Schools that train drone pilots, and the dealers who supply them, need a 7-inch FPV quadcopter: a four-rotor craft flown by its own forward camera. Students hit gates and land hard, so a craft must fly again in the same lesson. It lifts a strapped-on battery and small training loads, and travels in a hard case with the propellers off.

Schools already own spares and packs, so these must fit:

- motors with four M3 holes on a 19 mm circle
- control boards with holes 30.5 mm square
- 19 mm micro cameras
- video transmitters with M2 holes 20 mm square
- XT60 battery plugs and SMA video aerials

It flies outdoors in dry weather. The maker is a small machining and moulding shop. It cannot wind coils, and it can pay only for simple moulds.

| Target | Value |
|---|---|
| Volume | 1,000 a year |
| Supply | six-cell pack, 22.2 V |
| Payload | 1.5 kg, battery included |
| Mass without battery | 650 g at most |
| Full thrust | at least 3 times the loaded weight |
| Level speed | at least 100 km/h |
| Forward view free of propellers | at least 110° in plan |
| Camera angle | level to at least 35° up |
| Case room, without propellers, battery and video aerial | 400 × 270 × 60 mm |
| Air temperature | -20 to 50 °C |
| Broken arm or propeller | replaced at the field with hand tools, without soldering |
| Works cost, without battery | about €250 |

---

**What a lesson asks of the craft**

At the mass limit the loaded craft is 0.65 + 1.5 = 2.15 kg, or 21 N. Each rotor therefore carries 5.3 N in hover and must reach 16 N for the threefold thrust. I size the structure for 25 N a rotor, since a fresh pack and cold air give more than the minimum. The other cases are a blow on one arm, the push and pull of the battery plug, and 70 K of temperature range across joints of unlike materials.

**Where four 178 mm discs can go**

A square layout is the obvious start. With 12 mm between tips the motors stand 190 mm apart, and each disc reaches to within 6 mm of the centreline. The body needs about 32 mm of width, so the propellers would have to turn above the deck, where the battery lies. The front discs would also leave the camera only about 74° of free view.

I spread the motors sideways instead: 308 mm apart in front and 248 mm at the rear, with 190 mm between front and rear on each side. Neighbouring tips still pass 12 mm apart. The rear discs stay 35 mm from the centreline and the front ones 65 mm, so the propellers can turn beside the body, below the top of the deck. That keeps the craft 45 mm high. From the lens, the front discs begin 63° off the axis on each side. The rotors' common centre is at y = 14 mm, over the deck, so the pack can be strapped there in balance.

**Arms a school can change**

One routed plate with four arms would have the fewest joints. It would also use a sheet of about 350 × 230 mm for each craft, cut most of it to dust, and be scrap after one broken arm. The cost aim and the repair target both rule it out.

The frame is a sandwich of carbon-epoxy plate, routed from T700 stock. A 3 mm bottom plate and a 2.5 mm mid plate clamp four 6 mm arms. Turned over, a left arm serves on the right, so there are only two arm shapes. At the narrow end of the root, full thrust gives 25 N × 108 mm / (12.8 × 6² / 6 mm³) = 35 MPa, which is low for this laminate. Stiffness matters more: the motor rises about 2 mm at full thrust, an estimate. A 4 mm arm would bend 3.4 times as far.

Each arm is held by three screws. A 24 × 6 mm key fills notches in all four roots and shares a blow among them. The heads of the board stack's screws lie 0.2 mm inside the mid plate, so an arm slides out along its own length once its three screws are drawn.

Four 25 mm aluminium standoffs and the camera cage carry the 2 mm top plate.

**From 22.2 V to thrust**

We cannot wind coils, so the 28 × 7 mm wound stator is bought. The base, bell, ring and shaft suit our lathes, and making them gives us spares. At 1,300 rpm/V the free speed is about 28,900 rpm, which leaves room for 21,500 rpm under load. A gearbox would add mass and parts for nothing at that speed, so each motor drives its propeller directly.

The three-blade propeller has about 4 inches of pitch: 0.102 m × 358 rev/s = 36.5 m/s, or 131 km/h. I estimate 21 N of thrust and up to 0.28 N m of torque at full speed. The motor gives 7.3 mN m/A, so 42 A makes 0.31 N m on paper. The stator's teeth begin to saturate there, and I expect about 0.29 N m. That margin is thin and needs a bench test, though the 16 N for threefold thrust takes only 0.28 × 16/21 = 0.21 N m. Hover takes a quarter of the full torque, about 0.07 N m, against 0.14 N m lasting.

Fourteen magnets sit in a turned steel ring glued to a 7075 bell. The stainless 420 shaft is pressed into the bell and slides in two 6 × 12 × 4 mm bearings, so one screw at its lower end frees the rotor once the arm's rubber foot is off. Thrust passes through that screw, a washer and a shim to the lower bearing.

The propellers are moulded in PA6-GF30. At this volume carbon blades laid up by hand would cost too much labour for something students break weekly.

**A camera behind metal, corners in rubber**

Two 5 mm cheeks milled from 7075 take the blow. They stand about 3 mm ahead of the lens with the camera level, but less than 1 mm at full tilt. The camera hangs between two TPU inserts. One pair of M2 screws is the pivot, and the other runs in arc slots that end at 0° and 40°. Tightening squeezes the TPU to hold the angle, so there is no clamp to make. TPU creeps, so the grip left after heat has to be tested, and a toothed washer added if it slips.

The chin bumper, feet, video tray, tail mount and antenna fork are also TPU. Printing them would need no moulds, but there are four feet alone on each craft. Simple moulds win, and only the tail mount needs a slide. Step screws hold the bumper, feet and fork: a 4.5 × 1 mm shoulder clamps on the carbon and the head only keeps the guard, so the preload does not creep away.

**Current, heat and radio**

The four motors draw 48 A lasting and 168 A at their peak. The plug takes 60 A, and 180 A for seconds. Two 12 AWG leads run from it to a four-channel power board, and the flight controller sits above on the same screws. Both boards float on silicone grommets.

Three 18 AWG leads lie along each arm under a PA6 cover. Foam tape holds the cover and takes up its movement with heat.

The video transmitter stands on 5 mm spacers over a window in the mid plate, with air all round. The receiver's T antenna lies behind the plate, whose edge is cut back about 24 mm from it because carbon conducts. Two ears for the tail standoffs have to come nearer.

**Building and mending**

The mid plate goes upside down into a nest. Arms, key and bottom plate follow and are screwed together. Standoffs, fork, cage and motors come next, then tray, transmitter, power board, tail mount and controller. Motor and battery leads are soldered while the top is open. The top and nose plates close it, and propellers go on last.

To change an arm, the user draws three arm screws and four motor screws and peels off the wire cover. The motor stays on its leads. The new arm needs a fresh strip of tape, which comes with each spare, and thread lock on the seven screws.

**Check against the brief**

- Volume: to be tested in a first batch.
- Supply: not fully shown. A full pack gives 25.2 V; the capacitor takes 35 V, but the boards' rating has yet to be fixed.
- Payload of 1.5 kg: to be tested in flight; hover should take about 18 A.
- Mass: met, 585 g.
- Thrust: to be tested; 4 × 21 N over 20.5 N is 4.1 times.
- Speed: to be tested; the pitch allows 131 km/h before drag.
- View: met, about 126° in plan at both ends of the tilt.
- Camera angle: met, 0 to 40°.
- Case: met, about 352 × 233 × 45 mm.
- Temperature: to be tested.
- Field repair: met for arms and propellers. A burnt winding still needs soldering.
- Crashes: not shown. Blows on an arm and on the cheeks, with the lens so close behind them at full tilt, and the pull on the plug's TPU mount need sums and drop tests before release.
- Interfaces: met, all as listed.
- Cost: not costed; parts, labour and moulds must be priced against the €250 first. Two arm shapes, bought stators and simple moulds serve it.

Four weak spots remain. The power board relies on moving air and would overheat under high load in still air. A temperature sensor in its middle, between the four motors' circuits, lets it lower the motors' current in time, at the cost of thrust. A floor that leaves the loaded craft enough thrust to land isn't in the model yet and must be set; the limit has to be found by test. The transmitter needs the propellers' air at full power, so the flight controller holds it at 25 mW whenever the craft is disarmed. There is no fuse, so a short burns on until the plug is pulled, which is the only hard stop; the schools have yet to be asked whether they want a fuse in the pack's lead. The plug sits between the rear propellers, so all four motors must stop before a hand goes there. The flight controller is set to stop them at the radio's arm switch or when the radio's signal is lost, and the power board when the controller's signal is lost. That has to be tested with the propellers off. The boards are open and the bearings have shields but no seals, which limits the craft to dry weather.

The power board's temperature limit is not yet found, the stop by radio is unproven, and the strength in a crash is not shown. All three hold up the craft's release.

design.py (build123d, millimetres) builds the pieces and their assembly, and ends with product, the parts list, where each made piece names the folder of its shop programs. Its other words: bodies: what moves as one, the first standing still; joins: how the copies of a body hold; joints: a tree, each at 0 in the pose drawn; holds_by: the pair that keeps a setting, or hand, or load; stops: copies that meet at the end of a range; cables: drawn only; order: each copy with the way it comes from, and how far; show: about six seconds of the product at work; yearly: how many are made in a year; spec: the ratings, loads, sizes and flows of such a product; drives: what moves each axis; tools: tool points with their payload; balances: it walks, flies, swims or balances; tolerances: datums, sizes and fits that matter, by piece. Part 1 of 2:

FILE: design.py
"""7-inch FPV quadcopter. The nose points to -y, the craft's left side is +x, and it stands on z = 0."""
import math

from build123d import *


# ---- Rotor layout: motor centre and heading of each left arm; the right arms mirror them
FRONT_MOTOR, FRONT_HEADING = (154, -80), -13.5
REAR_MOTOR, REAR_HEADING = (124, 107.5), 46

# ---- Levels of the plate sandwich
BOTTOM_T, ARM_T, MID_T, TOP_T = 3, 6, 2.5, 2
STANDOFF_D, STANDOFF_L, STANDOFF_THREAD = 5, 25, 7
NOSE_STEP = 1.5
Z_BOTTOM = 2.5
Z_ARM = Z_BOTTOM + BOTTOM_T
Z_MID = Z_ARM + ARM_T
Z_DECK = Z_MID + MID_T
Z_TOP = Z_DECK + STANDOFF_L
Z_NOSE = Z_TOP + NOSE_STEP

# ---- Holes and fits
M3_CLEAR, M25_CLEAR, M2_CLEAR = 3.2, 2.7, 2.2
M3_TAP, M3_DRILL, M3_MOUTH = 3, 2.5, 3.4
M3_SINK, M3_HEAD, M3_HEAD_H = 6.3, 5.5, 1.65  # the ISO 15065 countersink and its ISO 14581 head
STACK_RECESS = 0.2  # the stack screws' heads are sunk into the mid plate, so each arm slides out once its own three screws are drawn
PRESS_NUT_HOLE, SOFT_GRIP = 4.2, 0.3
DRAFT = math.tan(math.radians(1.5))
SEAM = 0.1  # half the gap between neighbouring arm roots

# ---- Screw positions on the left side
RAIL_X = 12.2
CHIN_SCREW, LEG_SCREW = (RAIL_X, -94), (RAIL_X, -54)
NOSE_SCREWS = [(RAIL_X, -89), (RAIL_X, -58.7)]
BROW_SCREW, MID_POST, TAIL_POST = (RAIL_X, -50.5), (14, 8), (RAIL_X, 72)
FRONT_NUTS, REAR_NUTS = [(21, -43.5), (5.5, -34)], [(21, -19), (5.5, -16)]
STACK_Y, STACK_PITCH = -23, 30.5  # the 30.5 mm flight stack pattern
FRONT_STACK, REAR_STACK = (STACK_PITCH / 2, STACK_Y - STACK_PITCH / 2), (STACK_PITCH / 2, STACK_Y + STACK_PITCH / 2)
VTX_Y, VTX_PITCH = 44, 20  # the 20 mm video pattern
MOTOR_CIRCLE = 19  # four M3 on the 19 mm motor circle

# ---- Plates: outlines are corners (x, y, radius) of the left half
TOP_PLATE = [(16.2, -54.5, 2), (16.2, 1, 6), (18, 5, 3), (18, 11, 3), (14.5, 15, 4), (14.5, 55, 8), (16.2, 62, 8), (16.2, 76.2, 3.8), (7.5, 76.2, 2), (7.5, 70, 1.5)]
TOP_WINDOWS = [[(2.3, -40.5, 1.1), (10, -38.5, 1.1), (2.3, -25, 1.1)], [(8.6, -29.5, 1.1), (8.6, -9.5, 1.1), (1.8, -19.5, 1.1)],
               [(2.3, -14, 1.1), (10, -0.5, 1.1), (2.3, 1, 1.1)], [(4, 5, 1.5), (8.3, 5, 1.5), (8.3, 35, 1.5), (4, 35, 1.5)],
               [(1.5, 36.5, 1.1), (11, 49.5, 1.1), (4, 52, 1.1)]]
NOSE_PLATE = [(6, -90, 8), (9, -93, 2), (16.2, -93, 3.5), (16.2, -86, 4), (14.6, -82.5, 6), (14.6, -65, 6), (16.2, -61.5, 4), (16.2, -54.7, 2), (9, -54.7, 2), (6, -56, 4)]
NOSE_SLOT_W = 2.6
NOSE_SLOTS = [(3.4, -81, 7.5, 90), (3.4, -65.3, 9.5, 90), (10, -82, 5.5, -20), (10, -74.5, 6, -20), (10, -67.3, 6.5, -20)]  # x, y, length, angle
MID_PLATE = [(6, -56, 6), (9, -58.5, 3), (17, -58.5, 3), (26.5, -44.5, 4), (24.5, -28, 20), (26, -14, 20), (29, -2, 4), (18.5, 5, 3), (18.5, 12, 2), (16, 14, 2), (16, 76, 3.5)]
AERIAL_NOTCH = [(8, 76, 3.5), (8, 60, 5)]  # sets the rear edge back a fifth of a wave from the T antenna, and leaves only two narrow ears near it
VTX_WINDOW = (12, 20, 3)  # width, length, corner: lets air up under the video transmitter
BOTTOM_PLATE = [(6, -98, 4), (9, -99.3, 3), (15.5, -99.3, 2.5), (15.5, -71, 6), (18.5, -67, 4), (18.5, -55, 6), (25.5, -46, 4), (24, -28, 20), (25.5, -15, 10), (19, 12.5, 4), (9, 12.5, 3), (5, 6, 4)]
BOTTOM_WINDOWS = [[(2, -92, 1.5), (8, -90, 1.5), (9, -81, 1.5), (2, -84, 1.5)], [(1.5, -78.5, 1.2), (11.5, -72.5, 1.2), (10, -69.5, 1.2), (1.5, -75, 1.2)],
                  [(2, -70, 1.2), (6, -68, 1.2), (6, -60, 1.2), (2, -60, 1.2)]]
KEY_L, KEY_W, KEY_Y, KEY_LEAD_IN = 24, 6, -25, 0.8

# ---- Arms: the pad is drawn about the motor with x outward, the roots in the craft's frame
PAD = [(-17, 5.2, 8), (-9, 11, 4), (8, 11, 5), (18, 4.5, 2)]
PAD_RELIEF = 7.5  # clears the shaft's end screw
SHANK_L, SHANK_HALF = 108, 6.4
FRONT_ROOT = [(34, -41.5, 14), (26.5, -31, 8), (26, KEY_Y - SEAM, 0), (KEY_L / 2 + SEAM, KEY_Y - SEAM, 0), (KEY_L / 2 + SEAM, KEY_Y - KEY_W / 2 - SEAM, 1.6),
              (SEAM, KEY_Y - KEY_W / 2 - SEAM, 0), (SEAM, -54, 0), (11, -57.5, 8), (24, -57, 30)]
REAR_ROOT = [(21, 12.5, 12), (10, 12.5, 3), (SEAM, 0, 0), (SEAM, KEY_Y + KEY_W / 2 + SEAM, 0), (KEY_L / 2 + SEAM, KEY_Y + KEY_W / 2 + SEAM, 1.6),
             (KEY_L / 2 + SEAM, KEY_Y + SEAM, 0), (26, KEY_Y + SEAM, 0), (26.5, -15, 25), (36.5, 5, 50)]

# ---- Wire covers: x runs outward from the inner end
COVER_L, COVER_END, COVER_WALL, COVER_EDGE = 100, 26, 1, 0.6
TAPE_T = 0.5  # acrylic foam tape over the arm's width holds leads and cover, and takes up the 0.3 mm that each end of the nylon moves with the heat
CHANNEL_W, CHANNEL_H = 7.2, 2.3  # three 18 AWG silicone leads fill it
PINCH_X, PINCH_Y, PINCH_R = (6, 50, 94), 3.8, (0.45, 0.75)  # three pairs of ribs squeeze the leads by 0.5 mm, so the cover holds on to them as well
CHANNEL = [(CHANNEL_W / 2 + DRAFT * CHANNEL_H, 0, 0), (CHANNEL_W / 2, CHANNEL_H, 0.4)]
COVER_FOOT, COVER_FOOT_H = [(0, SHANK_HALF - 0.2, 0.4), (COVER_L, PAD[0][1], 0.4)], 1  # the taped faces follow the arm's taper
COVER_BAND_L, COVER_BAND_W, COVER_RISE = 11, 10.6, 0.4
COVER_PAD_L, COVER_PAD_W, COVER_PAD_X = 17, 5, 89.5

# ---- Camera cage: profiles are corners (y, z, radius) in the craft's frame
CHEEK_T, CHEEK_BOSS, CHEEK_RECESS, CHEEK_CHAMFER = 5, 1.2, 1.5, 0.5
CHEEK_X = RAIL_X - CHEEK_T / 2
CHEEK = [(-98.3, Z_ARM, 0.6), (-90, Z_ARM, 0.6), (-86, 12, 2), (-88, 17, 2), (-81, 27.5, 6), (-77, 33, 3), (-64, 33, 4), (-59.5, 27, 5), (-57.5, Z_DECK, 0.6),
         (-50.5, Z_DECK, 0.6), (-51.5, 21, 10), (-54, 27.5, 3), (-47, 33.3, 1.5), (-47, Z_TOP, 0.6), (-55.6, Z_TOP, 1), (-55.6, Z_NOSE, 0), (-61.5, Z_NOSE, 1.5),
         (-65, 37, 2), (-83, 37, 2), (-86, Z_NOSE, 1), (-93.2, Z_NOSE, 1), (-94.6, 42, 0.6), (-102, 36, 14), (-106.3, 27.5, 14), (-106, 20.5, 1), (-97.5, 15, 1.5)]
CHEEK_RIM = [(-104, 22.3, 1.5), (-102.8, 31.5, 9), (-98, 37, 6), (-91, 38, 3), (-82.3, 32.5, 2), (-92, 16.3, 2.5)]
CHEEK_WINDOW = [(-101.3, 23.5, 2), (-100.2, 31, 6), (-96.5, 35, 4), (-91.5, 35.7, 2), (-84.8, 31.8, 2), (-92.8, 19, 2)]
CHEEK_POCKET = [(-110, 16.5, 0), (-78, 16.5, 0), (-78, 36, 1.6), (-95, 36, 0), (-95, 45, 0), (-110, 45, 0)]
INSERT_FLANGE = [(-102.8, 22.8, 2), (-101.6, 31.5, 6), (-97.3, 35.7, 3), (-89, 35.7, 2), (-83, 32, 2), (-92.5, 17, 2)]
CHEEK_THREAD = 5
CAMERA_PIVOT, CAMERA_TILT, CAMERA_RANGE, CAMERA_LOCK = (-95.5, 26), 15, (0, 40), 5.7
CAMERA_W, CAMERA_FRONT, CAMERA_BACK, LENS_D, LENS_FRONT = 19, 2.2, 14, 14.5, 7.2  # 19 mm micro camera
INSERT_OUT, INSERT_GRIP = 16, 0.2  # the inserts' outer faces, and how far their plugs swell beyond the cheeks' windows

# ---- Soft guards
BUMPER = [(6, -101.3, 4), (9.5, -102.8, 3), (18, -102.8, 3.5), (18.5, -87.5, 2), (9, -87.5, 2), (6, -93, 2)]
BUMPER_H = 5.5
STEP_D, STEP_L, STEP_HEAD_D, STEP_HEAD_H = 4.5, 1, 6.5, 1.4  # M3 step screws: the shoulder clamps on the carbon and the head only keeps the guard
GUARD_HOLE, GUARD_WEB, HEAD_ROOM = STEP_D + 0.1, STEP_L + 0.1, STEP_HEAD_D + 0.5
FOOT = [(-13.5, 8.3, 2), (-9, 11.8, 4), (8.5, 11.8, 5), (20.8, 7.3, 3), (22.3, 2.5, 4)]
FOOT_SOLE, FOOT_CUP_FROM, FOOT_CUP_H = 2.5, 12.5, 7
SKID = [(-11, 3, 2.5), (17, 3, 2.5)]
TRAY = [(16, 3.5, 1.5), (18.3, 6, 1.5), (18.3, 12, 2), (17.7, 14, 2), (17.7, 45, 2), (18.6, 47, 1.5), (18.6, 52, 1.5), (16.4, 60, 2), (16.4, 76.2, 3.9)]
TRAY_ROOM = [(10.4, 0, 0), (10.4, 12, 1.5), (15.7, 15, 1.5), (15.7, 55.5, 1), (14.3, 59.5, 1), (14.3, 66, 1.5), (8.2, 68.5, 1.5), (8.2, 80, 0)]
TRAY_FLOOR, TRAY_H, TRAY_RAIL, TRAY_RIBS = 1.5, 9, 4, (7, 10)
TRAY_OPENING = (27.5, 32, 2)  # width, length, corner: no TPU lies under the video transmitter or in the grip of its screws
TRAY_TAB = [(16.2, 15, 0.5), (18, 15, 0.5), (18, 27, 0.5), (16.2, 27, 0.5)]

# ---- Tail: the battery plug looks aft above the shelf, and the antenna socket aft below it
XT60_Y, XT60_Z, XT60_PITCH, XT60_PINS = 79.4, 32.8, 21.5, 7.2  # XT60E1-M panel plug: the face of its flange, its screws and its pins
XT60_W, XT60_T, XT60_H, XT60_NOSE, XT60_CUP, XT60_FLANGE_W, XT60_FLANGE_T, XT60_PLAY = 15.6, 8, 14, 2.3, 4.5, 27, 3.5, 0.1
SMA_D, SMA_L, SMA_HOLE, SMA_Y, SMA_Z, SMA_PITCH = 6.35, 9.5, 6.5, 95, 22.5, 12.2  # SMA two-hole flange jack, 1/4-36
SMA_FLANGE_W, SMA_FLANGE_H, SMA_FLANGE_T, SMA_BACK = 16, 5.7, 1.7, 7
Z_TAIL, SHELF_T, SHELF_DROP, LUG_DROP, TAIL_BEVEL = 26, 2, (1.5, 6), 8.5, 1
TAIL_GRIP = 2.1  # the soft walls under the heads of the plug's and the socket's screws
TAIL_BACK = XT60_Y + XT60_NOSE
TAIL_POSTS = [(16.2, 67.5, 3), (16.2, 78, 3), (14.3, TAIL_BACK, 1.2)]
TAIL_TONGUE = [(7, 70.5, 1.3), (7, 77, 1)]
SHELF = [(15.6, 75, 1), (15.6, 80, 3), (14, 85, 6), (14, 97.5, 2)]
PLUG_X, SLOT_X, SLOT_Y = XT60_W / 2 + XT60_PLAY, XT60_FLANGE_W / 2 + XT60_PLAY, XT60_Y - XT60_FLANGE_T - XT60_PLAY
PLUG_ROOM = [(PLUG_X, 66, 0), (PLUG_X, SLOT_Y, 0), (SLOT_X, SLOT_Y, 0), (SLOT_X, XT60_Y, 0), (PLUG_X, XT60_Y, 0), (PLUG_X, TAIL_BACK + XT60_PLAY, 0)]
PLUG_ROOF = XT60_Z + XT60_T / 2 + XT60_PLAY - Z_TAIL
SHELF_ROOM = [(13.9, 66, 0), (13.9, 80, 0), (11.7, 85, 0), (11.7, SMA_Y, 1)]
BESIDE_LUG = [(SMA_HOLE / 2, -LUG_DROP, 0), (SMA_FLANGE_W / 2, -SHELF_DROP[1], 0), (20, -SHELF_DROP[1], 0), (20, -LUG_DROP, 0)]  # the rear wall runs on under the socket
RECEIVER_W, RECEIVER_L, RECEIVER_T, RECEIVER_Y = 11, 13, 3, 68.5
DIPOLE_D, DIPOLE_L, DIPOLE_BOSS, DIPOLE_BOSS_L = 2, 58, 3.6, 6  # the receiver's T antenna, half a wave at 2.44 GHz
FORK_T, FORK_SEAT_Y, FORK_SEAT_Z, FORK_SEAT_D, FORK_MOUTH = 3, 84.5, 1.1, 1.9, 1.3
FORK_PLAN = [(8, 67.5, 2), (10.5, 57.5, 1.5), (17, 57.5, 2), (17, 89, 1.5), (12.5, 89, 1.5), (12.5, 78, 2)]
FORK_CRADLE, CRADLE_PLAY = [(5.5, 78, 2), (5.5, 89, 1.5)], 0.1  # a third prong in the middle has a pocket for the antenna's boss
FORK_SIDE = [(56, -1, 0), (64, -FORK_T, 6), (84, -FORK_T, 3), (88.5, 0, 0), (87.7, 3.5, 2), (80, 3.5, 3), (76.5, 0, 0), (56, 0, 0)]
FORK_LEAD_IN = [(FORK_MOUTH / 2, FORK_SEAT_Z, 0), (FORK_MOUTH / 2, 2.5, 0), (1.8, 5, 0)]

# ---- 2807 outrunner: heights from the top of the arm
BASE_D, BASE_T, BASE_SCALLOP, BASE_WAIST = 25, 4, 6, 8.6
SHOULDER_D, TUBE_D, LAND_D = 15.4, 14, 10
BEARING_BORE, BEARING_D, BEARING_W, BEARING_Z = 6, 12, 4, (1, 9)  # MR126ZZ
STATOR_D, STATOR_H, STATOR_Z, YOKE_D, TEETH, TOOTH_W, SHOE_T, COIL_T = 28, 7, 8, 17, 12, 2, 0.8, 1.1
AIR_GAP, POLES, MAGNET_W, COMB_SLOT = 0.25, 14, 5.2, 5.3  # a comb on the bell's spigot spaces the magnets
RING_D, RING_Z, RING_H, RING_EDGE = 33.2, 7.5, 10.5, 0.2
RING_WALL = 1.25  # carries the magnets' flux from pole to pole at under 1.7 T
SPIGOT_WALL = 1  # the comb's fingers pass the stator further out than the magnets do
RING_NOTCHES, RING_NOTCH_W, RING_NOTCH_H, RING_CLOCK = 3, 3, 1, -45
BELL_RIM, BELL_SEAT_Z, BELL_SEAT_D, BELL_ROOF_Z, BELL_WINDOWS = 1, 20, 13, 16.9, 6
BELL_WINDOW = [(7.3, -2.8, 1.6), (12.9, -6, 1.6), (14.4, 0, 10), (12.9, 6, 1.6), (7.3, 2.8, 1.6)]
BELL_HUB_D, GLUE_GAP = 10, 0.02  # the hub reaches down into the base's tube
BELL_PRESS = 0.03  # the shaft's h6 seat stays tight in the H6 bore of a hot bell, which holds it while the lock nut is turned
SEAT_PRESS, JOURNAL_PLAY = 0.01, 0.01  # bearings sit in K7 seats with retaining compound; the shaft slides in them, so the bell pulls off
COLLAR_D, COLLAR_T = 7.6, 0.6  # the propeller nut draws the bell's hub against this collar
SHIM_T, WASHER_T = 0.2, 0.5  # the shim is picked from 0.1 to 0.4 to take up the end play
SHAFT_END_Z, SHAFT_THREAD, SHAFT_RELIEF, SHAFT_TAP, SHAFT_DRILL = 33.5, 8, 1.6, 7, 9  # M5 nose
STATOR_TOP = STATOR_Z + STATOR_H
RING_BORE = RING_D - 2 * RING_WALL
SHAFT_FOOT = BEARING_Z[0] - SHIM_T
COLLAR_Z = BEARING_Z[1] + BEARING_W
BELL_FOOT = COLLAR_Z + COLLAR_T

# ---- 7 x 4 inch three-blade propeller: rows are (radius, leading edge y, trailing edge y, their heights, thickness, thickness of the trailing edge)
HUB_D, HUB_H, HUB_BORE, HUB_TAPER, BLADES = 13.6, 7, 5.05, 0.12, 3  # fits the M5 motor shaft
PROPELLER_NUT_H, FLANGE_D = 5, 10.5
HUB_POCKET_R, HUB_POCKET_W, HUB_POCKET_H, HUB_POCKET_ARC = 4.6, 1.5, 5.2, 24  # between the blades, whose pull goes into solid hub
# the first rows lie in the hub and flare the root into it: the 385 N of pull at full throttle make 26 MPa at most there, in glass-filled nylon
BLADE = [(2.6, 2, -2, 3.6, 3.2, 4, 2), (5, 4.2, -4.2, 3.8, 2.6, 5.8, 3.2), (6.5, 5.4, -5.3, 4, 2.1, 5.4, 2.8), (7.5, 5.4, -4.9, 4.2, 1.7, 4.4, 1.8), (9, 5.9, -5, 4.4, 1.2, 3.8, 1.2),
         (13, 7.2, -5.7, 4.9, 0.6, 3.2, 0.7), (21, 9.2, -7.2, 5.6, -0.2, 2.6, 0.5), (34, 11, -7.5, 6.2, -0.4, 2, 0.4), (48, 11.4, -5.6, 6.2, 0.7, 1.6, 0.4), (62, 10.3, -3, 5.6, 2.1, 1.3, 0.4),
         (74, 8.2, -1.6, 5, 2.9, 1.1, 0.4), (83, 5.4, -1.5, 4.4, 3.2, 0.9, 0.4), (87, 3.2, -1.5, 4, 3.3, 0.8, 0.4), (88.9, 1, -1.3, 3.7, 3.4, 0.6, 0.4)]
BLADE_CAMBER = 0.04  # share of the chord
AEROFOIL = [(0.02, 0.39), (0.1, 0.78), (0.3, 1), (0.6, 0.75), (0.85, 0.33), (1, 0)]  # NACA four-digit: share of the chord, share of the thickness
BLADE_ANGLES = (217.5, 201, 162.5, 143)  # front left, front right, rear left, rear right

# ---- Electronics
BOARD_T, BOARD_HOLE = 1.6, 4
ESC_W, FC_W = 42, 37
ESC_FRONT, ESC_BACK, ESC_TAB = 24, 23, 3  # to the ends of the socket's and the battery's tab
ESC_PHASE_X, ESC_PHASE_PITCH, ESC_BATTERY, ESC_CAP = 19.3, 3.9, (7.7, 20.1), (2.5, 21.3)  # solder pads
ESC_SENSOR = (2, 1.25, 0.9)  # a thermistor in the middle of the board, equally far from the four bridges
GROMMET_D, GROMMET_LOW, GROMMET_HIGH, NUT_H = 6, 4.2, 1.4, 2.4
GROMMET_H = GROMMET_LOW + BOARD_T + GROMMET_HIGH
Z_ESC = Z_DECK + NUT_H + GROMMET_LOW
Z_FC = Z_ESC + GROMMET_H
SOCKET_H, SOCKET_L, SOCKET_INSET, PLUG_OUT = 2.9, 4.3, 0.5, 1.5  # JST SH
FC_LINK_X, FC_CAMERA_X, FC_VIDEO_X, FC_RADIO_X, FC_BUZZER, FC_BUZZER_PITCH = 1.5, -8, 5.5, -5.5, (9.5, -16.8), 1.8
USB_W, USB_H, USB_L, USB_OUT = 8.9, 3.2, 7.3, 0.6  # USB type C
VTX_W, VTX_L, VTX_H = 28, 28, 6.5
VTX_PLUG, VTX_PLUG_SIZE = (12.5, 43.5, 22), (5.6, 7, 7)
SPACER_L, SPACER_FLATS, SPACER_STUD, SPACER_THREAD = 5, 4, 3, 4  # M2 brass spacers lift the transmitter's fins above the tray, with air all round it
CAP_D, CAP_L, CAP_Z = 10, 20, 21.3  # it lies clear of the floating boards, on two slack leads
VENT_GAP = 4.5  # the can may be 2 mm over its length, and its vent needs 2 mm more
CAP_Y = VTX_Y - VTX_L / 2 - VENT_GAP - CAP_L
SADDLE_Y, SADDLE_W, SADDLE_T, SADDLE_H = (CAP_Y + CAP_L / 4, CAP_Y + 3 * CAP_L / 4), 8, 1.2, 4.5  # two ribs in the tray bed the capacitor in silicone
Z_VTX, Z_RECEIVER = Z_DECK + SPACER_L, Z_DECK + TRAY_FLOOR
BUZZER_D, BUZZER_H, BUZZER_AT = 9, 5.5, (3, -52.5)
PHASE_WIRE, BATTERY_WIRE, CAP_WIRE, SIGNAL_WIRE, COAX = 2.3, 4.5, 1.8, 0.8, 1.2  # 18, 12, 20 and 28 AWG in silicone, and the aerial lines


# ---------------------------------------------------------------- sketch helpers
def both(half):
    """A symmetric outline from the corners of its left half."""
    return half + [(-x, y, r) for x, y, r in reversed(half)]


def both_sides(half):
    """The same for an outline that is symmetric about x."""
    return half + [(x, -y, r) for x, y, r in reversed(half)]


def pairs(*points):
    return [(side * x, y) for x, y in points for side in (1, -1)]


def flipped(corners):
    return [(-x, y, r) for x, y, r in corners]


def square(pitch, y=0):
    return pairs((pitch / 2, y - pitch / 2), (pitch / 2, y + pitch / 2))


def from_below(points, z):
    return [Location((x, y, z), (180, 0, 0)) for x, y in points]


def turned(x, y, angle):
    c, s = math.cos(math.radians(angle)), math.sin(math.radians(angle))
    return x * c - y * s, x * s + y * c


def outline(corners, grow=0, z=0):
    """A face from corners (x, y, radius), grown all round and lifted to z."""
    if sum(a[0] * b[1] - b[0] * a[1] for a, b in zip(corners, corners[1:] + corners[:1])) < 0:
        corners = corners[::-1]
    points, runs = [Vector(x, y, z) for x, y, _ in corners], []
    for i, p in enumerate(points):
        a, b = (p - points[i - 1]).normalized(), (points[(i + 1) % len(points)] - p).normalized()
        turn, out = math.atan2(a.cross(b).Z, a.dot(b)), Vector(a.Y + b.Y, -a.X - b.X).normalized()
        p += out * (grow / math.cos(turn / 2))
        r = corners[i][2] and max(corners[i][2] + math.copysign(1, turn) * grow, 0.2)
        run, bulge = r * abs(math.tan(turn / 2)), math.copysign(r / math.cos(turn / 2) - r, turn)
        runs.append((p - a * run, p - out * bulge, p + b * run) if r else (p,))
    edges = []
    for this, following in zip(runs, runs[1:] + runs[:1]):
        if len(this) == 3:
            edges.append(Edge.make_three_point_arc(*this))
        edges.append(Edge.make_line(this[-1], following[0]))
    return Face(Wire(edges))


def drafted(corners, z0, z1, grow=0, way=-1):
    """Two faces to loft between: full size at z0, and leaning in (way -1) or out (way 1) toward z1."""
    return [outline(corners, grow, z0), outline(corners, grow + way * DRAFT * abs(z1 - z0), z1)]


def lathe(points):
    """A half section (radius, z) to revolve about z."""
    return Face(Wire.make_polygon([(r, 0, z) for r, z in points]))


def box(w, l, r, x=0, y=0):
    return [(x - w / 2, y - l / 2, r), (x + w / 2, y - l / 2, r), (x + w / 2, y + l / 2, r), (x - w / 2, y + l / 2, r)]


UP = (Align.CENTER, Align.CENTER, Align.MIN)
DOWN = (Align.CENTER, Align.CENTER, Align.MAX)
MOTOR_HOLES = [turned(MOTOR_CIRCLE / 2, 0, a) for a in (45, 135, 225, 315)]
ARM_SCREWS, POST_SCREWS, STACK_SCREWS = pairs(*FRONT_NUTS, *REAR_NUTS), pairs(LEG_SCREW, MID_POST), pairs(FRONT_STACK, REAR_STACK)


# ---------------------------------------------------------------- carbon frame
def make_top_plate():
    with BuildPart() as plate:
        extrude(outline(both(TOP_PLATE)), TOP_T)
        for window in TOP_WINDOWS + [flipped(w) for w in TOP_WINDOWS]:
            extrude(outline(window), TOP_T, mode=Mode.SUBTRACT)
        with Locations(Plane.XY.offset(TOP_T)), Locations(*pairs(BROW_SCREW, MID_POST, TAIL_POST)):
            CounterSinkHole(M3_CLEAR / 2, M3_SINK / 2, counter_sink_angle=90)
    return plate.part


def make_nose_plate():
    with BuildPart() as plate:
        extrude(outline(both(NOSE_PLATE)), TOP_T)
        with BuildSketch():
            for x, y, length, angle in NOSE_SLOTS:
                for side in (1, -1):
                    with Locations((side * x, y)):
                        SlotOverall(length, NOSE_SLOT_W, rotation=side * angle)
        extrude(amount=TOP_T, mode=Mode.SUBTRACT)
        with Locations(Plane.XY.offset(TOP_T)), Locations(*pairs(*NOSE_SCREWS)):
            CounterSinkHole(M3_CLEAR / 2, M3_SINK / 2, counter_sink_angle=90)
    return plate.part


def make_mid_plate():
    """Lies on the arm roots, carries the stack and runs on to the tail. Drawn with its underside up: z = 0 is the deck."""
    with BuildPart() as plate:
        extrude(outline(both(MID_PLATE + AERIAL_NOTCH)), MID_T)
        extrude(outline(box(*VTX_WINDOW, y=VTX_Y)), MID_T, mode=Mode.SUBTRACT)
        with Locations(*ARM_SCREWS):
            Hole(PRESS_NUT_HOLE / 2)
        with Locations(*POST_SCREWS, *pairs(TAIL_POST)):
            Hole(M3_CLEAR / 2)
        with Locations(Plane.XY.offset(MID_T)), Locations(*STACK_SCREWS):
            CounterSinkHole(M3_CLEAR / 2, M3_SINK / 2 + STACK_RECESS, counter_sink_angle=90)
        with Locations(*square(VTX_PITCH, VTX_Y)):
            Hole(M2_CLEAR / 2)
    return plate.part


def make_bottom_plate():
    """Lies under the arm roots and runs on to the chin; a key reaches the stack screws through it and the arms."""
    with BuildPart() as plate:
        extrude(outline(both(BOTTOM_PLATE)), BOTTOM_T)
        for window in BOTTOM_WINDOWS + [flipped(w) for w in BOTTOM_WINDOWS]:
            extrude(outline(window), BOTTOM_T, mode=Mode.SUBTRACT)
        with Locations(*ARM_SCREWS, *POST_SCREWS, *STACK_SCREWS, *pairs(CHIN_SCREW)):
            Hole(M3_CLEAR / 2)
    return plate.part


def about_motor(motor, heading, x, y):
    return turned(x - motor[0], y - motor[1], -heading)


def arm(motor, heading, root, screws, key_hole):
    """An arm about its motor's axis. Turned over, it serves the other side."""
    local = lambda x, y: about_motor(motor, heading, x, y)
    pad = both_sides([(-SHANK_L, SHANK_HALF, 40)] + PAD)[::-1]
    with BuildPart() as part:
        extrude(outline(pad + [(*local(x, y), r) for x, y, r in root]), ARM_T)
        Hole(PAD_RELIEF / 2)
        with Locations(*MOTOR_HOLES, *[local(*s) for s in screws], local(*key_hole)):
            Hole(M3_CLEAR / 2)
    return part.part


def make_front_arm():
    return arm(FRONT_MOTOR, FRONT_HEADING, FRONT_ROOT, FRONT_NUTS + [LEG_SCREW], FRONT_STACK)


def make_rear_arm():
    return arm(REAR_MOTOR, REAR_HEADING, REAR_ROOT, REAR_NUTS + [MID_POST], REAR_STACK)


def make_arm_key():
    """Fills the notches of all four roots, so that a blow on one arm is shared"""
    with BuildPart() as key:
        extrude(outline(box(KEY_L, KEY_W, 2)), ARM_T)
        chamfer(key.edges().group_by(Axis.Z)[-1], KEY_LEAD_IN)
    return key.part


def make_wire_cover():
    """A channel on two taped feet, with a band at its inner end and a raised pad near its outer one."""
    width, height = CHANNEL_W + 2 * COVER_WALL + 0.4, CHANNEL_H + COVER_WALL
    with BuildPart() as cover:
        loft(drafted(box(COVER_L - 1, width, 0, x=(COVER_L + 1) / 2), 0, height))
        fillet(cover.edges().group_by(Axis.Z)[-1].filter_by(Axis.X), COVER_EDGE)
        loft(drafted(box(COVER_BAND_L, COVER_BAND_W, 0, x=COVER_BAND_L / 2), 0, height + COVER_RISE))
        fillet(cover.edges().group_by(Axis.Z)[-1].filter_by(Axis.X), COVER_EDGE)
        loft(drafted(both_sides(COVER_FOOT), 0, COVER_FOOT_H))
        pad = box(COVER_PAD_L, COVER_PAD_W, 2, x=COVER_PAD_X)
        loft([outline(pad, 0, height), outline(pad, -COVER_RISE, height + COVER_RISE)])
        extrude(Plane.YZ * outline(both(CHANNEL)), COVER_L, dir=(1, 0, 0), mode=Mode.SUBTRACT)
        with Locations(*[(x, side * PINCH_Y) for x in PINCH_X for side in (1, -1)]):
            Cone(*PINCH_R, CHANNEL_H + COVER_WALL / 4, align=UP)
    return cover.part


def make_cover_tape():
    with BuildPart() as tape:
        extrude(outline(both_sides(COVER_FOOT)), TAPE_T, dir=(0, 0, 1))
    return tape.part


def make_standoff():
    with BuildPart() as post:
        Cylinder(STANDOFF_D / 2, STANDOFF_L, align=UP)
        chamfer(post.edges().filter_by(GeomType.CIRCLE), 0.3)
        with Locations(Location((0, 0, STANDOFF_L)), Location((0, 0, 0), (180, 0, 0))):
            Hole(M3_TAP / 2, STANDOFF_THREAD)
            Hole(M3_DRILL / 2, STANDOFF_THREAD + 1.5)
    return post.part


# ---------------------------------------------------------------- camera cage
# (y, z of the mouth, way in, depth of thread) of the cheeks' M3 holes
CHEEK_HOLES = [(CHIN_SCREW[1], Z_ARM, 1, CHEEK_THREAD + 1), (LEG_SCREW[1], Z_DECK, 1, CHEEK_THREAD + 0.5), (NOSE_SCREWS[0][1], Z_NOSE, -1, CHEEK_THREAD + 2),
               (NOSE_SCREWS[1][1], Z_NOSE, -1, CHEEK_THREAD), (BROW_SCREW[1], Z_TOP, -1, CHEEK_THREAD)]


def make_left_cheek():
    """Drawn flat: x and y are the craft's y and z, and z = 0 is the inner face."""
    with BuildPart() as cheek:
        extrude(outline(CHEEK), CHEEK_T)
        chamfer(cheek.edges().group_by(Axis.Z)[-1], CHEEK_CHAMFER)
        extrude(outline(CHEEK_RIM, z=CHEEK_T), CHEEK_BOSS)
        chamfer(cheek.edges().group_by(Axis.Z)[-1], CHEEK_CHAMFER)
        extrude(outline(CHEEK_WINDOW), CHEEK_T + CHEEK_BOSS, mode=Mode.SUBTRACT)
        extrude(outline(CHEEK_POCKET), CHEEK_RECESS, mode=Mode.SUBTRACT)
        for y, z, way, depth in CHEEK_HOLES:
            with Locations(Plane((y, z, CHEEK_T / 2), z_dir=(0, way, 0))):
                Cylinder(M3_TAP / 2, depth, align=UP, mode=Mode.SUBTRACT)
                Cylinder(M3_DRILL / 2, depth + 1, align=UP, mode=Mode.SUBTRACT)
                Cone(M3_MOUTH / 2, M3_DRILL / 2, (M3_MOUTH - M3_DRILL) / 2, align=UP, mode=Mode.SUBTRACT)
    return cheek.part


def make_right_cheek():
    return mirror(make_left_cheek(), Plane.XY)


def make_left_insert():
    """Drawn like the cheek; z = 0 is the flange's face on the cheek. The arc slot takes the tilt lock screw."""
    flange, plug = CHEEK_X + CHEEK_RECESS - CAMERA_W / 2, INSERT_OUT - CHEEK_X - CHEEK_RECESS
    with BuildPart() as insert:
        loft(drafted(INSERT_FLANGE, 0, -flange))
        loft(drafted(CHEEK_WINDOW, 0, plug, INSERT_GRIP))
        with Locations(CAMERA_PIVOT):
            Hole(M2_CLEAR / 2)
        with BuildSketch(Plane.XY.offset(-flange)):
            with BuildLine(mode=Mode.PRIVATE) as swing:
                CenterArc(CAMERA_PIVOT, CAMERA_LOCK, 90 - CAMERA_RANGE[1], CAMERA_RANGE[1] - CAMERA_RANGE[0])
            SlotArc(swing.wire(), M2_CLEAR)
        extrude(amount=flange + plug, dir=(0, 0, 1), mode=Mode.SUBTRACT)
    return insert.part


def make_right_insert():
    return mirror(make_left_insert(), Plane.XY)


# ---------------------------------------------------------------- soft guards
def make_chin_bumper():
    """z = 0 is the face under the bottom plate."""
    rim = BUMPER_H - Z_BOTTOM
    with BuildPart() as bumper:
        loft([outline(both(BUMPER), -1, -Z_BOTTOM), outline(both(BUMPER), -0.1, -1.2), outline(both(BUMPER)),
              outline(both(BUMPER), -0.1, rim - 0.8), outline(both(BUMPER), -0.7, rim)], ruled=True)
        loft(drafted(both(BOTTOM_PLATE[:3] + [(BOTTOM_PLATE[2][0], -80, 0)]), 0, rim, 0.05, 1), mode=Mode.SUBTRACT)
        with Locations(*from_below(pairs(CHIN_SCREW), -Z_BOTTOM)):
            CounterBoreHole(GUARD_HOLE / 2, HEAD_ROOM / 2, Z_BOTTOM - GUARD_WEB)
    return bumper.part


def make_arm_foot():
    """A sole under the motor pad, a cup round the arm's tip and a skid; z = 0 is the face under the arm."""
    shape = both_sides(FOOT)
    with BuildPart() as foot:
        loft([outline(shape, -0.6, -FOOT_SOLE), outline(shape, -0.05, -1.5), outline(shape),
              outline(shape, -0.3, FOOT_CUP_H - 1), outline(shape, -1, FOOT_CUP_H)], ruled=True)
        loft(drafted(both_sides(PAD), 0, FOOT_CUP_H, 0.05, 1), mode=Mode.SUBTRACT)
        loft(drafted(box(40, 40, 0, x=FOOT_CUP_FROM - 20), 0, FOOT_CUP_H, way=1), mode=Mode.SUBTRACT)
        loft([outline(both_sides(SKID), 0, -FOOT_SOLE), outline(both_sides(SKID), -1, -Z_ARM)])
        with Locations(*from_below(MOTOR_HOLES, -FOOT_SOLE)):
            CounterBoreHole(GUARD_HOLE / 2, HEAD_ROOM / 2, FOOT_SOLE - GUARD_WEB)
    return foot.part


def make_video_tray():
    """Grips the four standoffs, carries the receiver and the capacitor, and guards the video transmitter without touching it; z = 0 lies on the mid plate."""
    shape = both(TRAY)
    with BuildPart() as tray:
        loft([outline(shape), outline(shape, -0.1, TRAY_RAIL), outline(shape, -0.5, TRAY_RAIL + 0.6), outline(shape, -0.65, TRAY_H)], ruled=True)
        loft(drafted(both(TRAY_ROOM), TRAY_FLOOR, TRAY_H, way=1), mode=Mode.SUBTRACT)
        for tab in (TRAY_TAB, flipped(TRAY_TAB)):
            extrude(outline(tab), -2)
        with Locations(*pairs(*[(TRAY[1][0] - 0.4, y) for y in TRAY_RIBS])):
            Cone(1, 0.7, TRAY_H - 0.5, align=UP)
        for y in SADDLE_Y:
            loft(drafted(box(SADDLE_W, SADDLE_T, 0, y=y), TRAY_FLOOR, SADDLE_H))
        with Locations(Plane((0, CAP_Y, CAP_Z - Z_DECK), z_dir=(0, 1, 0))):
            Cylinder(CAP_D / 2 + GLUE_GAP, CAP_L, align=UP, mode=Mode.SUBTRACT)
        extrude(outline(box(*TRAY_OPENING, y=VTX_Y)), TRAY_FLOOR, mode=Mode.SUBTRACT)
        with Locations(*pairs(MID_POST, TAIL_POST)):
            Hole((STANDOFF_D - SOFT_GRIP) / 2)
    return tray.part


def facing_aft(points, y, z):
    """Planes on the tail mount that look aft, at these x."""
    return [Plane((x, y, z - Z_TAIL), z_dir=(0, 1, 0)) for x in points]


def make_tail_mount():
    """Grips the tail standoffs. The battery plug's flange slides up into a slot, whose walls take the push and pull of plugging in;
    the antenna socket's flange is screwed to the shelf's rear wall. z = 0 is the sleeves' lower end."""
    height, front, back = Z_TOP - Z_TAIL, SHELF[0][1], SHELF[-1][1]
    with BuildPart() as mount:
        loft([outline(both(SHELF), -0.2, -LUG_DROP), outline(both(SHELF)), outline(both(SHELF), -0.05, SHELF_T - 0.6), outline(both(SHELF), -0.6, SHELF_T)], ruled=True)
        slope = [(front - 1, -SHELF_DROP[0], 0), (back - 4, -SHELF_DROP[1], 0), (back - 4, -10, 0), (front - 1, -10, 0)]
        extrude(Plane.YZ * outline(slope), 20, both=True, mode=Mode.SUBTRACT)
        loft(drafted(both(SHELF_ROOM), 0, -LUG_DROP, way=1), mode=Mode.SUBTRACT)
        for beside in (BESIDE_LUG, flipped(BESIDE_LUG)):
            extrude(Plane.XZ * outline(beside), back, dir=(0, 1, 0), mode=Mode.SUBTRACT)
        loft(drafted(both(TAIL_POSTS), 0, height))
        bevel = [(TAIL_TONGUE[1][1], height, 0), (TAIL_BACK, height - TAIL_BEVEL, 0), (TAIL_BACK, height, 0)]
        extrude(Plane.YZ * outline(bevel), 20, both=True, mode=Mode.SUBTRACT)
        loft(drafted(both(TAIL_TONGUE), height, height + TOP_T, -0.3))
        loft(drafted(both(PLUG_ROOM), PLUG_ROOF, 0, way=1), mode=Mode.SUBTRACT)
        with Locations(*pairs(TAIL_POST)):
            Hole((STANDOFF_D - SOFT_GRIP) / 2)
        with Locations(*facing_aft((XT60_PITCH / 2, -XT60_PITCH / 2), XT60_Y, XT60_Z), *facing_aft((SMA_PITCH / 2, -SMA_PITCH / 2), SMA_Y, SMA_Z)):
            Cylinder(M25_CLEAR / 2, 3, align=UP, mode=Mode.SUBTRACT)
        with Locations(*facing_aft([0], SMA_Y, SMA_Z)):
            Cylinder(SMA_HOLE / 2, 3, align=UP, mode=Mode.SUBTRACT)
    return mount.part


def make_antenna_fork():
    """Hangs under the tail screws. The receiver's T antenna snaps in past the prongs' lips, and its boss in the cradle keeps it from slipping or turning.
    z = 0 is the face under the mid plate."""
    plan = both(FORK_PLAN + FORK_CRADLE)
    with BuildPart() as fork:
        loft([outline(plan, -0.1, -FORK_T), outline(plan), outline(plan, -0.2, 6)], ruled=True)
        extrude(Plane.YZ * outline(FORK_SIDE), 20, both=True, mode=Mode.INTERSECT)
        with Locations(Plane((0, FORK_SEAT_Y, FORK_SEAT_Z), z_dir=(1, 0, 0))):
            Cylinder(FORK_SEAT_D / 2, 40, mode=Mode.SUBTRACT)
        extrude(Plane.YZ.shift_origin((0, FORK_SEAT_Y, 0)) * outline(both(FORK_LEAD_IN)), 20, both=True, mode=Mode.SUBTRACT)
        loft(drafted(box(DIPOLE_BOSS_L, DIPOLE_BOSS, 0, y=FORK_SEAT_Y), FORK_SEAT_Z - DIPOLE_BOSS / 2, 6, CRADLE_PLAY, 1), mode=Mode.SUBTRACT)
        with Locations(*from_below(pairs(TAIL_POST), -FORK_T)):
            CounterBoreHole(GUARD_HOLE / 2, HEAD_ROOM / 2, FORK_T - GUARD_WEB)
    return fork.part


# ---------------------------------------------------------------- motor: every piece has z = 0 on top of the arm, except the bearings and plain rings, which have it at their own lower face
LEAD_IN = 0.3
SEAT_D, JOURNAL_D = BEARING_D - SEAT_PRESS, BEARING_BORE - JOURNAL_PLAY
BASE_OUTSIDE = [(TUBE_D / 2 - LEAD_IN, STATOR_TOP), (TUBE_D / 2 - GLUE_GAP, STATOR_TOP - LEAD_IN), (TUBE_D / 2 - GLUE_GAP, STATOR_Z), (SHOULDER_D / 2, STATOR_Z),
                (SHOULDER_D / 2, BASE_T), (BASE_D / 2 - LEAD_IN, BASE_T), (BASE_D / 2, BASE_T - LEAD_IN), (BASE_D / 2, 0)]
BASE_LOWER_SEAT = [(SEAT_D / 2 + LEAD_IN, 0), (SEAT_D / 2, LEAD_IN), (SEAT_D / 2, BEARING_Z[0] + BEARING_W), (LAND_D / 2, BEARING_Z[0] + BEARING_W)]
BASE_UPPER_SEAT = [(SEAT_D / 2 + LEAD_IN, STATOR_TOP), (SEAT_D / 2, STATOR_TOP - LEAD_IN), (SEAT_D / 2, BEARING_Z[1]), (LAND_D / 2, BEARING_Z[1])]
RING_TOP = RING_Z + RING_H
SPIGOT_D = RING_BORE - GLUE_GAP
BELL_TOP = [(BELL_SEAT_D / 2, BELL_SEAT_Z), (BELL_SEAT_D / 2 + 0.5, BELL_SEAT_Z - 0.5), (RING_D / 2 - 0.3, RING_TOP + BELL_RIM), (RING_D / 2, RING_TOP + BELL_RIM - 0.3), (RING_D / 2, RING_TOP)]
BELL_SPIGOT = [(SPIGOT_D / 2 - LEAD_IN, BELL_FOOT), (SPIGOT_D / 2, BELL_FOOT + LEAD_IN), (SPIGOT_D / 2, RING_TOP)]
BELL_SKIRT_D = RING_BORE - 2 * SPIGOT_WALL
SHAFT_THREAD_Z, BELL_SHANK_D, BELL_SHANK_TOP = SHAFT_END_Z - SHAFT_THREAD, BEARING_BORE + BELL_PRESS, BELL_SEAT_Z - 0.8
SHAFT_TOP = [(2, SHAFT_END_Z), (2.5, SHAFT_END_Z - 0.5), (2.5, SHAFT_THREAD_Z), (1.95, SHAFT_THREAD_Z), (1.95, SHAFT_THREAD_Z - SHAFT_RELIEF), (2.5, SHAFT_THREAD_Z - SHAFT_RELIEF),
             (2.5, BELL_SEAT_Z - 0.3), (2.7, BELL_SEAT_Z - 0.3), (BELL_SHANK_D / 2, BELL_SHANK_TOP), (BELL_SHANK_D / 2, BELL_FOOT), (COLLAR_D / 2, BELL_FOOT)]
SHAFT_BOTTOM = [(JOURNAL_D / 2 - LEAD_IN, SHAFT_FOOT), (JOURNAL_D / 2, SHAFT_FOOT + LEAD_IN), (JOURNAL_D / 2, COLLAR_Z), (COLLAR_D / 2, COLLAR_Z)]
SHAFT_CENTRE_D, SHAFT_CENTRE_L = 2, 3


def make_motor_base():
    with BuildPart() as base:
        revolve(lathe(BASE_OUTSIDE + BASE_LOWER_SEAT + BASE_UPPER_SEAT[::-1]), Axis.Z)
        with PolarLocations(BASE_WAIST + BASE_SCALLOP, 4):
            Cylinder(BASE_SCALLOP, BASE_T, align=UP, mode=Mode.SUBTRACT)
        with Locations(*MOTOR_HOLES):
            Cylinder(M3_TAP / 2, BASE_T, align=UP, mode=Mode.SUBTRACT)
    return base.part


def make_motor_bell():
    """The spigot ends in a comb: each magnet stands on the floor of a slot, between two fingers."""
    inside = [(BELL_SKIRT_D / 2, BELL_FOOT), (BELL_SKIRT_D / 2, BELL_ROOF_Z), (BELL_HUB_D / 2, BELL_ROOF_Z), (BELL_HUB_D / 2, BELL_FOOT),
              (BEARING_BORE / 2 + LEAD_IN, BELL_FOOT), (BEARING_BORE / 2, BELL_FOOT + LEAD_IN), (BEARING_BORE / 2, BELL_SEAT_Z)]
    with BuildPart() as bell:
        revolve(lathe(BELL_TOP + BELL_SPIGOT[::-1] + inside), Axis.Z)
        for k in range(BELL_WINDOWS):
            extrude(Rot(0, 0, k * 360 / BELL_WINDOWS) * outline(BELL_WINDOW), BELL_SEAT_Z, mode=Mode.SUBTRACT)
        with Locations((0, 0, STATOR_TOP)), PolarLocations(BELL_SKIRT_D / 2, POLES):
            Box(3, COMB_SLOT, STATOR_TOP - BELL_FOOT, align=DOWN, mode=Mode.SUBTRACT)
    return bell.part


def make_flux_ring():
    with BuildPart() as ring:
        with Locations((0, 0, RING_Z)):
            Cylinder(RING_D / 2, RING_H, align=UP)
        Hole(RING_BORE / 2)
        chamfer(ring.edges().filter_by(GeomType.CIRCLE), RING_EDGE)
        with Locations((0, 0, RING_TOP)), PolarLocations(RING_D / 2, RING_NOTCHES):
            Box(4 * RING_WALL, RING_NOTCH_W, RING_NOTCH_H, align=DOWN, mode=Mode.SUBTRACT)
    return ring.part


def make_motor_shaft():
    with BuildPart() as shaft:
        revolve(lathe([(0, SHAFT_END_Z)] + SHAFT_TOP + SHAFT_BOTTOM[::-1] + [(0, SHAFT_FOOT)]), Axis.Z)
        with Locations((0, 0, SHAFT_END_Z)):
            Hole(SHAFT_CENTRE_D / 2, SHAFT_CENTRE_L)
        with Locations((0, 0, SHAFT_FOOT)):
            Hole(M3_TAP / 2, SHAFT_TAP)
            Hole(M3_DRILL / 2, SHAFT_DRILL)
    return shaft.part

def make_stator_core():
    with BuildPart() as core:
        with BuildSketch(Plane.XY.offset(STATOR_Z)):
            Circle(STATOR_D / 2)
            Circle(STATOR_D / 2 - SHOE_T, mode=Mode.SUBTRACT)
            with PolarLocations(STATOR_D / 2, TEETH, start_angle=180 / TEETH):
                Rectangle(3, 1.6, mode=Mode.SUBTRACT)
            with PolarLocations(STATOR_D / 4, TEETH):
                Rectangle(STATOR_D / 2 - SHOE_T, TOOTH_W)
            Circle(YOKE_D / 2)
            Circle(TUBE_D / 2, mode=Mode.SUBTRACT)
        extrude(amount=STATOR_H)
    return core.part


COIL_FROM, COIL_TO = YOKE_D / 2 + 0.2, STATOR_D / 2 - SHOE_T - 0.3
LEAD_OUT = (-12.5, STATOR_Z - 2.7)


def make_stator_winding():
    """Twelve coils, their links underneath, and the splice where the three leads leave."""
    with BuildPart() as winding:
        for k in range(TEETH):
            place = Rot(0, 0, k * 360 / TEETH) * Plane.YZ.offset(COIL_FROM).location
            extrude(place * outline(box(TOOTH_W + 2 * COIL_T, STATOR_H + 2.8, 1.6, y=STATOR_Z + STATOR_H / 2)), COIL_TO - COIL_FROM)
            extrude(place * outline(box(TOOTH_W, STATOR_H, 0, y=STATOR_Z + STATOR_H / 2)), COIL_TO - COIL_FROM, mode=Mode.SUBTRACT)
        revolve(lathe([(9.2, STATOR_Z - 2), (10.6, STATOR_Z - 2), (10.6, STATOR_Z - 1), (9.2, STATOR_Z - 1)]), Axis.Z)
        with Locations((LEAD_OUT[0], 0, LEAD_OUT[1])):
            Box(3, CHANNEL_W, PHASE_WIRE, align=(Align.MIN, Align.CENTER, Align.CENTER))
    return winding.part


def make_magnet():
    """An arc with parallel sides, on +x."""
    with BuildPart() as magnet:
        with BuildSketch(Plane.XY.offset(STATOR_Z)):
            Circle(RING_BORE / 2 - GLUE_GAP)
            Circle(STATOR_D / 2 + AIR_GAP, mode=Mode.SUBTRACT)
            Rectangle(RING_BORE, MAGNET_W, align=(Align.MIN, Align.CENTER), mode=Mode.INTERSECT)
        extrude(amount=STATOR_H)
    return magnet.part


def ring(bore, outside, height):
    with BuildPart() as part:
        Cylinder(outside / 2, height, align=UP)
        Hole(bore / 2)
    return part.part


RACEWAY = [(3.9, 1.3), (3.6, 1.6), (3.6, BEARING_W - 1.6), (3.9, BEARING_W - 1.3)]


def make_bearing_inner():
    with BuildPart() as inner:
        revolve(lathe([(BEARING_BORE / 2, 0), (3.9, 0), *RACEWAY, (3.9, BEARING_W), (BEARING_BORE / 2, BEARING_W)]), Axis.Z)
    return inner.part


def make_bearing_outer():
    """With its shields, and its balls as one band in the raceway"""
    with BuildPart() as outer:
        revolve(lathe([(3.9, 0.3), (5.1, 0.3), (5.1, 0), (BEARING_D / 2 - 0.2, 0), (BEARING_D / 2, 0.2), (BEARING_D / 2, BEARING_W - 0.2),
                       (BEARING_D / 2 - 0.2, BEARING_W), (5.1, BEARING_W), (5.1, BEARING_W - 0.3), (3.9, BEARING_W - 0.3), *RACEWAY[::-1]]), Axis.Z)
    return outer.part


# ---------------------------------------------------------------- propellers
def blade_section(radius, lead, trail, z_lead, z_trail, thickness, tail):
    """A cambered aerofoil with a round nose and a thin, rounded tail. It lies on its radius; the two end sections are flat."""
    chord, wrapped = lead - trail - tail / 2, BLADE[0][0] < radius < BLADE[-1][0]

    def at(t, share, side):
        y, half = lead - chord * t, (tail * t + (thickness - 0.3 * tail) * share) / 2
        middle = z_lead + (z_trail - z_lead) * t + 4 * BLADE_CAMBER * chord * t * (1 - t)
        return Vector(math.sqrt(radius ** 2 - y ** 2) if wrapped else radius, y, middle + side * half)

    stations = [(t, share, -1) for t, share in AEROFOIL[::-1]] + [(0, 0, 0)] + [(t, share, 1) for t, share in AEROFOIL]
    skin = Edge.make_spline([at(*s) for s in stations], parameters=[1 + side * math.sqrt(t) for t, _, side in stations])
    return Wire([skin, Edge.make_spline([skin @ 1, skin @ 0], [(skin % end) * 2 * tail for end in (1, 0)], parameters=[0, 1], scale=False)])


def blade():
    return Solid.make_loft([blade_section(*row) for row in BLADE])


def make_propeller_ccw():
    """Turns anticlockwise seen from above; z = 0 sits on the bell."""
    lofted = blade()
    with BuildPart() as propeller:
        Cone(HUB_D / 2, HUB_D / 2 - HUB_TAPER, HUB_H, align=UP, rotation=(0, 0, 180))
        with PolarLocations(0, BLADES):
            add(lofted)
        Hole(HUB_BORE / 2)
        for k in range(BLADES):
            with BuildSketch(Plane.XY.rotated((0, 0, (k + 0.5) * 360 / BLADES))):
                SlotArc(Edge.make_circle(HUB_POCKET_R, start_angle=-HUB_POCKET_ARC / 2, end_angle=HUB_POCKET_ARC / 2), HUB_POCKET_W)
            extrude(amount=HUB_POCKET_H, dir=(0, 0, 1), taper=1, mode=Mode.SUBTRACT)
    return propeller.part


def make_propeller_cw():
    return mirror(make_propeller_ccw(), Plane.XZ)


# ---------------------------------------------------------------- boards and bought electronics
ESC_OUTLINE = both([(9, -ESC_FRONT, 1), (11.5, ESC_TAB - ESC_FRONT, 1), (ESC_W / 2, ESC_TAB - ESC_FRONT, 4),
                    (ESC_W / 2, ESC_BACK - ESC_TAB, 4), (13, ESC_BACK - ESC_TAB, 1), (12, ESC_BACK, 1)])
FC_OUTLINE = box(FC_W, FC_W, 3)
ESC_PHASE_Y = [(k - 2.5) * ESC_PHASE_PITCH for k in range(6)]


def board(shape):
    with BuildPart() as part:
        extrude(outline(shape), BOARD_T)
        with Locations(*square(STACK_PITCH)):
            Hole(BOARD_HOLE / 2)
    return part.part


def make_esc_board():
    return board(ESC_OUTLINE)


def make_temperature_sensor():
    with BuildPart() as sensor:
        Box(*ESC_SENSOR, align=UP)
    return sensor.part


def make_flight_controller():
    return board(FC_OUTLINE)


def make_grommet():
    with BuildPart() as grommet:
        r, waist, top = GROMMET_D / 2, BOARD_HOLE / 2, GROMMET_LOW + BOARD_T
        revolve(lathe([(1.5, 0), (r - 0.4, 0), (r, 0.4), (r, GROMMET_LOW), (waist, GROMMET_LOW), (waist, top), (r, top), (r, GROMMET_H - 0.4), (r - 0.4, GROMMET_H), (1.5, GROMMET_H)]), Axis.Z)
    return grommet.part


def socket(pins):
    """A side-entry JST SH socket with its keyed plug in it; the mouth is at y = 0 and looks to -y."""
    with BuildPart() as part:
        Box(pins + 2, SOCKET_L, SOCKET_H, align=(Align.CENTER, Align.MIN, Align.MIN))
        with Locations((0, 0, SOCKET_H / 2)):
            Box(pins + 1, PLUG_OUT, SOCKET_H - 0.8, align=(Align.CENTER, Align.MAX, Align.CENTER))
    return part.part


def make_usb_socket():
    with BuildPart() as usb:
        mouth = Plane.XZ.shift_origin((0, 0, USB_H / 2))
        extrude(mouth * outline(box(USB_W, USB_H, 1.3)), -USB_L)
        extrude(mouth * outline(box(USB_W - 0.6, USB_H - 0.6, 1)), -6, mode=Mode.SUBTRACT)
        extrude(mouth.offset(-1.5) * outline(box(6.7, 0.7, 0)), -5)
    return usb.part


def make_capacitor():
    """Lies along y, with its terminals at y = 0."""
    with BuildPart() as cap:
        with Locations(Plane((0, 0, 0), z_dir=(0, 1, 0))):
            Cylinder(CAP_D / 2, CAP_L, align=UP)
        fillet(cap.edges().filter_by(GeomType.CIRCLE), 0.6)
    return cap.part


def make_battery_plug():
    """XT60E1-M; z = 0 is the flange's face, and the mouth looks to +z."""
    with BuildPart() as plug:
        extrude(outline(box(XT60_W, XT60_T, 1.2), z=XT60_NOSE), -XT60_H)
        extrude(outline(box(XT60_FLANGE_W, XT60_T, 3)), -XT60_FLANGE_T)
        keyed = both_sides([(-7, 1.3, 0), (-4.8, 3.2, 0), (7, 3.2, 0.4)])
        extrude(outline(keyed, z=XT60_NOSE), -8, mode=Mode.SUBTRACT)
        with Locations(*[(x, y, XT60_NOSE - 1) for x, y in pairs((XT60_PINS / 2, 0))]):
            Cylinder(1.75, XT60_H, align=DOWN)
        with Locations(*[(x, y, XT60_NOSE - XT60_H) for x, y in pairs((XT60_PINS / 2, 0))]):
            Cylinder(2.2, XT60_CUP, align=DOWN)
        with Locations(*pairs((XT60_PITCH / 2, 0))):
            Hole(1.25)
    return plug.part


def make_video_transmitter():
    with BuildPart() as vtx:
        extrude(outline(box(VTX_W, VTX_L, 2.5)), VTX_H)
        with Locations((-3, 0, VTX_H)), GridLocations(3, 0, 6, 1):
            Box(1.4, VTX_L - 14, 1.5, align=DOWN, mode=Mode.SUBTRACT)
        with Locations(*square(VTX_PITCH)):
            Cylinder(1, 5, align=UP, mode=Mode.SUBTRACT)
        with Locations(Vector(VTX_PLUG) - Vector(0, VTX_Y, Z_VTX)):
            Box(*VTX_PLUG_SIZE, align=UP, mode=Mode.SUBTRACT)
    return vtx.part


def make_video_plug():
    with BuildPart() as plug:
        Box(*VTX_PLUG_SIZE, align=UP)
        with Locations((0, -VTX_PLUG_SIZE[1] / 2, VTX_PLUG_SIZE[2] - 0.6)):
            Box(5, 1, 2.2, align=DOWN, mode=Mode.SUBTRACT)
    return plug.part


def make_transmitter_spacer():
    """A hexagon with an M2 stud above and an M2 hole below; z = 0 stands on the mid plate."""
    with BuildPart() as spacer:
        with BuildSketch():
            RegularPolygon(SPACER_FLATS / 2, 6, major_radius=False, rotation=30)
        extrude(amount=SPACER_L)
        Cylinder(1, SPACER_L + SPACER_STUD, align=UP)
        Cylinder(1, SPACER_THREAD, align=UP, mode=Mode.SUBTRACT)
    return spacer.part


def make_receiver():
    with BuildPart() as receiver:
        extrude(outline(box(RECEIVER_W, RECEIVER_L, 1)), RECEIVER_T)
    return receiver.part


def make_receiver_antenna():
    """A sleeved dipole along x, with a boss where its line leaves."""
    with BuildPart() as antenna:
        Cylinder(DIPOLE_D / 2, DIPOLE_L, rotation=(0, 90, 0))
        Box(DIPOLE_BOSS_L, DIPOLE_BOSS, DIPOLE_BOSS)
        fillet(antenna.edges().filter_by(Axis.X), 0.8)
    return antenna.part


def make_antenna_socket():
    """SMA jack along z with two M2.5 holes in its flange; z = 0 is the flange's face."""
    with BuildPart() as sma:
        Cylinder(SMA_D / 2, SMA_L, align=UP)
        extrude(outline(box(SMA_FLANGE_W, SMA_FLANGE_H, 2.5)), -SMA_FLANGE_T)
        Cylinder(2, SMA_BACK, align=DOWN)
        with Locations(*pairs((SMA_PITCH / 2, 0))):
            Hole(1.25)
        with Locations((0, 0, SMA_L)):
            Hole(2.3, 2)
    return sma.part


def make_buzzer():
    with BuildPart() as buzzer:
        Cylinder(BUZZER_D / 2, BUZZER_H, align=UP)
        fillet(buzzer.edges().group_by(Axis.Z)[-1], 0.4)
        with Locations((0, 0, BUZZER_H)):
            Hole(0.9, 1)
    return buzzer.part


def make_camera():
    """Looks along z; the pivot screws lie on x, and y is up."""
    with BuildPart() as camera:
        extrude(outline(box(CAMERA_W, CAMERA_W, 2), z=CAMERA_FRONT), -CAMERA_FRONT - CAMERA_BACK)
        revolve(lathe([(9.3, CAMERA_FRONT), (13, -2), (13, CAMERA_FRONT)]), Axis.Z, mode=Mode.SUBTRACT)
        r = LENS_D / 2
        revolve(lathe([(0, CAMERA_FRONT), (8.8, CAMERA_FRONT), (8.4, CAMERA_FRONT + 1.2), (r - 0.6, CAMERA_FRONT + 1.2), (r - 0.6, CAMERA_FRONT + 1.8), (r, CAMERA_FRONT + 1.8),
                       (r, LENS_FRONT - 0.6), (r - 0.6, LENS_FRONT), (4.6, LENS_FRONT), (3.8, LENS_FRONT - 1.2), (0, LENS_FRONT - 1.2)]), Axis.Z)
        with Locations((0, 0, -CAMERA_BACK)):
            Box(6, 3, 1.5, align=DOWN)
        for side in (1, -1):
            with Locations(*[Plane((side * CAMERA_W / 2, y, 0), z_dir=(side, 0, 0)) for y in (0, CAMERA_LOCK)]):
                Hole(1, 4.5)
    return camera.part


def make_camera_glass():
    with BuildPart() as glass:
        with BuildSketch(Plane.XZ):
            with BuildLine():
                Polyline((0, LENS_FRONT - 0.2), (0, LENS_FRONT - 1.2), (3.4, LENS_FRONT - 1.2))
                RadiusArc((3.4, LENS_FRONT - 1.2), (0, LENS_FRONT - 0.2), -6.3)
            make_face()
        revolve(axis=Axis.Z)
    return glass.part
